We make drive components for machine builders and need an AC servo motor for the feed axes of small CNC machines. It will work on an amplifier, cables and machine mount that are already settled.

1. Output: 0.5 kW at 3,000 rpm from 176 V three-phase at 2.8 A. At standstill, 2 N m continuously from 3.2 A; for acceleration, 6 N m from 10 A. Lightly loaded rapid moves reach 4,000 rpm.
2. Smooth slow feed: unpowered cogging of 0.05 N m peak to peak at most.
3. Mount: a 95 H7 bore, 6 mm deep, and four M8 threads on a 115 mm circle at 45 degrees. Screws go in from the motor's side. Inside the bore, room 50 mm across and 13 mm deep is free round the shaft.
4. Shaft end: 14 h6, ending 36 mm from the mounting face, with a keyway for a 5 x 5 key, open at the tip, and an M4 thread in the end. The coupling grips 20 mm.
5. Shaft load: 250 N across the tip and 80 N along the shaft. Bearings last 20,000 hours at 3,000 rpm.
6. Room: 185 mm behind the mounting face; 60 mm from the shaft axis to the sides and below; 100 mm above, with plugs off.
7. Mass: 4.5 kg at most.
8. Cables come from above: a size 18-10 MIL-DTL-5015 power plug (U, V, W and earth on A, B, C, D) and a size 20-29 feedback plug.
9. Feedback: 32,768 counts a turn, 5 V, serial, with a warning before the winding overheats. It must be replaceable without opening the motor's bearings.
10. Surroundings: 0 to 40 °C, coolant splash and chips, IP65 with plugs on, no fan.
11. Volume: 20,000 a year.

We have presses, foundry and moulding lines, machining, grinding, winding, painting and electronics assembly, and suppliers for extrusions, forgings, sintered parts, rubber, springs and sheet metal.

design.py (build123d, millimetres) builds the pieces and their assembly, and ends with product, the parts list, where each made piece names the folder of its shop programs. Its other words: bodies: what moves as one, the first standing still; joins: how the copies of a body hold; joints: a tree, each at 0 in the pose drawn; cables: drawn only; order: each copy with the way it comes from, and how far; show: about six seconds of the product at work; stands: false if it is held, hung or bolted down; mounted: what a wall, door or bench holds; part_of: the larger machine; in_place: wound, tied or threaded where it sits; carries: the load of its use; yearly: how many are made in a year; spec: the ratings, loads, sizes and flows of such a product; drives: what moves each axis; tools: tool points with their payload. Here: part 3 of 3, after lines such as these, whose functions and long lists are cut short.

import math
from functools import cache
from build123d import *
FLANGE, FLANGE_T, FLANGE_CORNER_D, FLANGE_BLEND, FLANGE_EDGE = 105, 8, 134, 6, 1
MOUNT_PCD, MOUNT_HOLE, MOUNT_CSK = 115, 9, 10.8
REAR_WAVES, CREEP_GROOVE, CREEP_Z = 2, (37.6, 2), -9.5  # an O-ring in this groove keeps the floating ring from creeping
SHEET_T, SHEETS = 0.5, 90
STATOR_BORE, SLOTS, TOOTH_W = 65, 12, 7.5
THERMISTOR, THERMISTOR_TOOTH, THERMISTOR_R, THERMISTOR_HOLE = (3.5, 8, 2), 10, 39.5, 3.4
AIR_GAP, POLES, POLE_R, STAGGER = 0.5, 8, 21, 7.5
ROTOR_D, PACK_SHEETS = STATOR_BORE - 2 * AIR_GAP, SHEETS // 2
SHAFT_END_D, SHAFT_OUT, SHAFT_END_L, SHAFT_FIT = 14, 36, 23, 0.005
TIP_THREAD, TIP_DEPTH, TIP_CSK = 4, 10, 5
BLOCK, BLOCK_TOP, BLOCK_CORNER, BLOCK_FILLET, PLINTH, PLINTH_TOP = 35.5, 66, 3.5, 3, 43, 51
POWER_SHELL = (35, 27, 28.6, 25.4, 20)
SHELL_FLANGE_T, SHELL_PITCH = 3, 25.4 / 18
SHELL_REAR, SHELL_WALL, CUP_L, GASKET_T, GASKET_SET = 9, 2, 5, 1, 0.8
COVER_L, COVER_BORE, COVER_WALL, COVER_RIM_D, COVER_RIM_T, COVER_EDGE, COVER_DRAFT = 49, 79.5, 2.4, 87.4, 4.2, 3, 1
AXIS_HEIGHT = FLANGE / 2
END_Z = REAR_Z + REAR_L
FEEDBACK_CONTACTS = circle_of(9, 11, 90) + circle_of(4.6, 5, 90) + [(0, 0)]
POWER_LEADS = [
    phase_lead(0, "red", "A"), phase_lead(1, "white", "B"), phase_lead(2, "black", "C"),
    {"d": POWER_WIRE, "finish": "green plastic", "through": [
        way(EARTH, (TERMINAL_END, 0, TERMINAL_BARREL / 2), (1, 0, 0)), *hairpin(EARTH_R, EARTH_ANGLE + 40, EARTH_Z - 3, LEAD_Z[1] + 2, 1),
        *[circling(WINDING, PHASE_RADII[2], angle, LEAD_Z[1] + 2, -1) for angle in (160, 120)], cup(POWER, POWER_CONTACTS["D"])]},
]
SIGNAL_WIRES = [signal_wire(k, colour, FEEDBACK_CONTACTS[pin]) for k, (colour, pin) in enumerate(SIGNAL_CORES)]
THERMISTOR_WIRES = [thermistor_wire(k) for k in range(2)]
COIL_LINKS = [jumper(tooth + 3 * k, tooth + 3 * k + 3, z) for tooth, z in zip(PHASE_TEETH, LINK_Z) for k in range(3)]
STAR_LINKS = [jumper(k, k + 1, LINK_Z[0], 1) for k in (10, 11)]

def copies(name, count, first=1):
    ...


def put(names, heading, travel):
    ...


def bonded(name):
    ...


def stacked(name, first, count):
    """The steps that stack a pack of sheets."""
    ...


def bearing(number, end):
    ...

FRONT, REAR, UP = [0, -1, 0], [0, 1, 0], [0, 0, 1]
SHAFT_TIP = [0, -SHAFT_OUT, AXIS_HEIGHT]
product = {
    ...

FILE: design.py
    "joins": [
        ["Shaft seal-1", "Front bracket-1", "press"],
        ["Front bearing outer ring-1", "Front bracket-1", "press"],
        ["Shaft circlip-1", "Shaft-1", "snap"],
        ["Encoder circlip-1", "Encoder shaft-1", "snap"],
        # The spring pins bear on the bare punched edge of every sheet and in both brackets: they earth the core and the front bracket, and clock them
        *[[pin, piece, "press"] for pin in copies("Spring pin", 2) for piece in ["Front bracket-1", *copies("Stator sheet", SHEETS), "Rear bracket-1"]],
        # Stator and rotor sheets carry a bonding varnish, and are baked under pressure as packs
        *bonded("Stator sheet"),
        ["End insulator-1", "Stator sheet-1", "glue"],
        ["End insulator-2", f"Stator sheet-{SHEETS}", "glue"],
        *[[piece, "End insulator-1", "glue"] for name in ("Coil", "Slot wedge") for piece in copies(name, SLOTS)],
        ["Winding thermistor-1", f"Coil-{THERMISTOR_TOOTH + 1}", "glue"],
        ["Lead guard-1", "End insulator-2", "glue"],
        ["Cable tie-1", "Lead guard-1", "tie"],
        ["Lead bush-1", "Bearing holder-1", "press"],
        ["Stator sheet-1", "Front bracket-1", "glue"],
        [f"Stator sheet-{SHEETS}", "Rear bracket-1", "glue"],
        *bonded("Rotor sheet"),
        *[[f"Rotor sheet-{k}", "Shaft-1", "glue"] for k in (1, PACK_SHEETS, SHEETS)],
        *[[pin, plate, "press"] for pin in copies("Rotor pin", POLES) for plate in copies("End plate", 2)],
        *[[magnet, f"End plate-{k + 1}", "glue"] for k in range(2) for magnet in copies("Magnet", POLES, 1 + k * POLES)],
        *[[putty, plate, "glue"] for putty, plate in zip(copies("Balance putty", 2), copies("End plate", 2))],
        *[[ring, "Shaft-1", "press"] for ring in ("Rotor ring-1", "Front bearing inner ring-1", "Rear bearing inner ring-1")],
        # The encoder's bearings slide into place and are bonded under the wave washer's preload, so no pressing force goes through their balls
        *[[ring, "Encoder housing-1", "glue"] for ring in copies("Encoder bearing outer ring", 2)],
        *[[ring, "Encoder shaft-1", "glue"] for ring in copies("Encoder bearing inner ring", 2)],
        ["Code disc-1", "Encoder shaft-1", "glue"],
        ["Reticle-1", "Encoder housing-1", "glue"],
        ["Board header-1", "Detector board-1", "solder"],
        *[[part, "Main board-1", "solder"] for part in ("Board socket-1", "Emitter-1", "Lead socket-1", "Thermistor socket-1")],
        *[[f"{name} plug-1", f"{name} socket-1", "press"] for name in ("Lead", "Thermistor")],
        *[[insert, "Encoder cover-1", "press"] for insert in copies("Threaded insert", 4)],  # knurled, and sunk in hot
        ["Rating label-1", "Rear bracket-1", "glue"],
    ],
    "joints": [{"name": "shaft", "type": "hinge", "on": "frame", "moves": "rotor", "at": [0, 0, AXIS_HEIGHT], "axis": FRONT}],
    # The winding gives 0.77 N m per ampere cold and 0.65 hot. Hot, that is 2.1 N m at the stall current of 3.2 A, and 1.8 N m at 2.8 A
    #   and 3000 rpm, each with 4% of ripple; 10 A that lead by 20 degrees give 6.1 N m, with 19%. Cogging is 0.03 N m from peak to peak.
    #   The rating is the stall torque, the speed the highest, 4000 rpm.
    "drives": [{"joint": "shaft", "by": ["Stator sheet-45", "Rotor sheet-45"], "rated": 2, "peak": 6, "speed": 24000, "brake": False}],
    "tools": [{"on": "Shaft-1", "at": SHAFT_TIP, "payload_kg": 25}],  # the 250 N that the shaft's end may carry across it
    # Power: 176 V three-phase from the external amplifier, 2.8 A rated and 10 A peak, through the power receptacle and three
    #   0.75 mm2 leads (U on pin A, V on B, W on C) to four coils in series a phase, joined in star. Pin D is earth: its lead ends on an
    #   unpainted boss inside the rear bracket. The amplifier holds the fuses, the overload trip and the stop circuit.
    # Encoder: 5 V, under 0.15 A, from the amplifier, through the feedback receptacle and six cores (5 V, 0 V, request pair, data pair) to
    #   the main board, which feeds the emitter and, by the header, the detector board. The winding's thermistor reaches the main board
    #   by two cores; at 140 C the encoder's answer carries an alarm, and the amplifier stops. There is no brake and no fan.
    "cables": [*POWER_LEADS, *COIL_LINKS, *STAR_LINKS, *SIGNAL_WIRES, *THERMISTOR_WIRES],
    "order": [
        {"put": ["Front bracket-1"]},
        put(bearing("Front", 1), REAR, 40),
        put("Bearing retainer-1", REAR, 30),
        put(copies("Retainer screw", 4), REAR, 30),
        {"group": "stator", "steps": [
            *stacked("Stator sheet", 1, SHEETS),
            put(copies("Spring pin", 2), REAR, 60),
            put("End insulator-1", FRONT, 30),
            put("End insulator-2", REAR, 30),
            {"put": copies("Coil", SLOTS), "in_place": "wound"},
            put(copies("Slot wedge", SLOTS), REAR, 65),
            put("Winding thermistor-1", REAR, 10),
            put("Lead guard-1", REAR, 20),
            {"put": ["Cable tie-1"], "in_place": "tied"}]},
        put("@stator", REAR, 70),
        {"group": "rear end", "steps": [
            {"put": ["Rear bracket-1"]},
            put("Earth terminal-1", FRONT, 45), put("Earth washer-1", FRONT, 45), put("Earth screw-1", FRONT, 50)]},
        put("@rear end", REAR, 40),
        put(copies("Sealing ring", 4), REAR, 10),
        put(copies("Tie bolt", 4), REAR, 105),
        # The leads are drawn out through the block and soldered; their slack is laid round the guard through the open rear
        put("Power gasket-1", UP, 10),
        put(["Power receptacle-1", "Power insulator-1", *copies("Power pin", 3), "Earth pin-1"], UP, 20),
        put(copies("Receptacle screw", 4), UP, 35),
        {"group": "rotor", "steps": [
            {"put": ["Shaft-1"]},
            put("End plate-1", REAR, 95),
            put(copies("Rotor pin", POLES), REAR, 95),
            {"group": "front pack", "steps": stacked("Rotor sheet", 1, PACK_SHEETS)},
            put("@front pack", REAR, 95),
            put(copies("Magnet", POLES), REAR, 95),
            {"group": "rear pack", "steps": stacked("Rotor sheet", PACK_SHEETS + 1, PACK_SHEETS)},
            put("@rear pack", REAR, 75),
            put(copies("Magnet", POLES, POLES + 1), REAR, 75),
            put("End plate-2", REAR, 50),
            put("Rotor ring-1", REAR, 50),
            # The rotor is spun with half a key and balanced in two planes to G2.5, 4 g mm each; place and weight of the putty vary
            put("Balance putty-1", FRONT, 10),
            put("Balance putty-2", REAR, 10),
            put(bearing("Rear", 1), REAR, 20)]},
        put("@rotor", REAR, 165),
        put("Shaft circlip-1", FRONT, 40),
        put("Shaft seal-1", FRONT, 40),
        *[put(washer, REAR, 10) for washer in copies("Rear wave washer", REAR_WAVES)],
        {"group": "holder", "steps": [{"put": ["Bearing holder-1"]}, put("Bearing O-ring-1", FRONT, 10), put("Lead bush-1", REAR, 15)]},
        # The thermistor's cores go through the holder's bush before their contacts are pushed into the plug
        put("@holder", REAR, 20),
        put(copies("Holder screw", 4), REAR, 15),
        put("Cross slider-1", REAR, 15),
        {"group": "encoder", "steps": [
            {"put": ["Encoder housing-1"]},
            put(bearing("Encoder", 1), FRONT, 20),
            put("Encoder wave washer-1", FRONT, 20),
            put(bearing("Encoder", 2), FRONT, 20),
            {"group": "detector", "steps": [{"put": ["Detector board-1"]}, put("Board header-1", REAR, 5)]},
            put("@detector", REAR, 10),
            # The reticle is set to the bearing bore under a microscope, and fixed with UV adhesive
            put("Reticle-1", REAR, 10),
            put("Encoder shaft-1", REAR, 30),
            put("Encoder circlip-1", FRONT, 10),
            # The disc floats on its pilot: under the microscope it is turned until its index lies on the tongue's line, nudged until
            #   its track runs true within 0.003 (0.6 minutes of arc), and fixed with UV adhesive
            put("Code disc-1", REAR, 15),
            # The detector's screws stand outside the disc, and are tightened with the signals in view
            put(copies("Detector screw", 2), REAR, 20),
            put("Dust ring-1", REAR, 20),
            put(["Emitter-1", "Collimator lens-1"], REAR, 10),
            # The main board plugs on; once soldered, the emitter lifts out of its bore with it
            {"group": "main board", "steps": [
                {"put": ["Main board-1"]},
                put(["Lead socket-1", "Thermistor socket-1"], REAR, 5),
                put("Board socket-1", FRONT, 5)]},
            put("@main board", REAR, 10),
            put(copies("Board screw", 3), REAR, 25)]},
        put("@encoder", REAR, 15),
        # Keyway, tongues and feet clock the disc to the magnets within 1.5 degrees; with the rotor held by direct current, the rest is measured and stored
        put(copies("Encoder screw", 4), REAR, 35),
        put("Lead plug-1", [1, 0, 0], 10),
        put("Thermistor plug-1", [-1, 0, 0], 10),
        put("Cover O-ring-1", REAR, 45),
        {"group": "cover", "steps": [
            {"put": ["Encoder cover-1"]},
            put(copies("Threaded insert", 4), UP, 10),
            put("Feedback gasket-1", UP, 10),
            put(["Feedback receptacle-1", "Feedback insulator-1", *copies("Feedback pin", len(FEEDBACK_CONTACTS))], UP, 20),
            put(copies("Receptacle screw", 4, 5), UP, 35)]},
        put("@cover", REAR, 45),
        put(copies("Cover washer", 4), REAR, 50),
        put(copies("Cover screw", 4), REAR, 55),
        put("Rating label-1", [1, 0, 0], 10),
    ],
    "show": [
        {"move": {"shaft": 90}, "seconds": 0.8},
        {"move": {"shaft": 180}, "seconds": 0.8},
        {"move": {"shaft": 1080}, "seconds": 2.2},
        {"move": {"shaft": 0}, "seconds": 2.2},
    ],
    "carries": [{"on": ["Shaft-1"], "newtons": 250}],
    "stands": False,
    "mounted": ["Front bracket-1"],
    "part_of": "CNC machine's feed axis",
    "spec": {
        "size": [FLANGE, SHAFT_OUT + END_Z + COVER_L, AXIS_HEIGHT + BLOCK_TOP + GASKET_SET + SHELL_FLANGE_T + POWER_SHELL[4]],
        "grams": 3500,
        "volts": 176,
        "watts": 500,
        "ip": 65,  # with both plugs on
        "mates": [["Front bracket-1", f"PCD {MOUNT_PCD}"], ["Shaft-1", f"M{TIP_THREAD}"]],
        "loads": [{"on": "Shaft-1", "newtons": 80, "way": REAR, "at": SHAFT_TIP}, {"joint": "shaft", "newton_metres": 6}],
    },
}
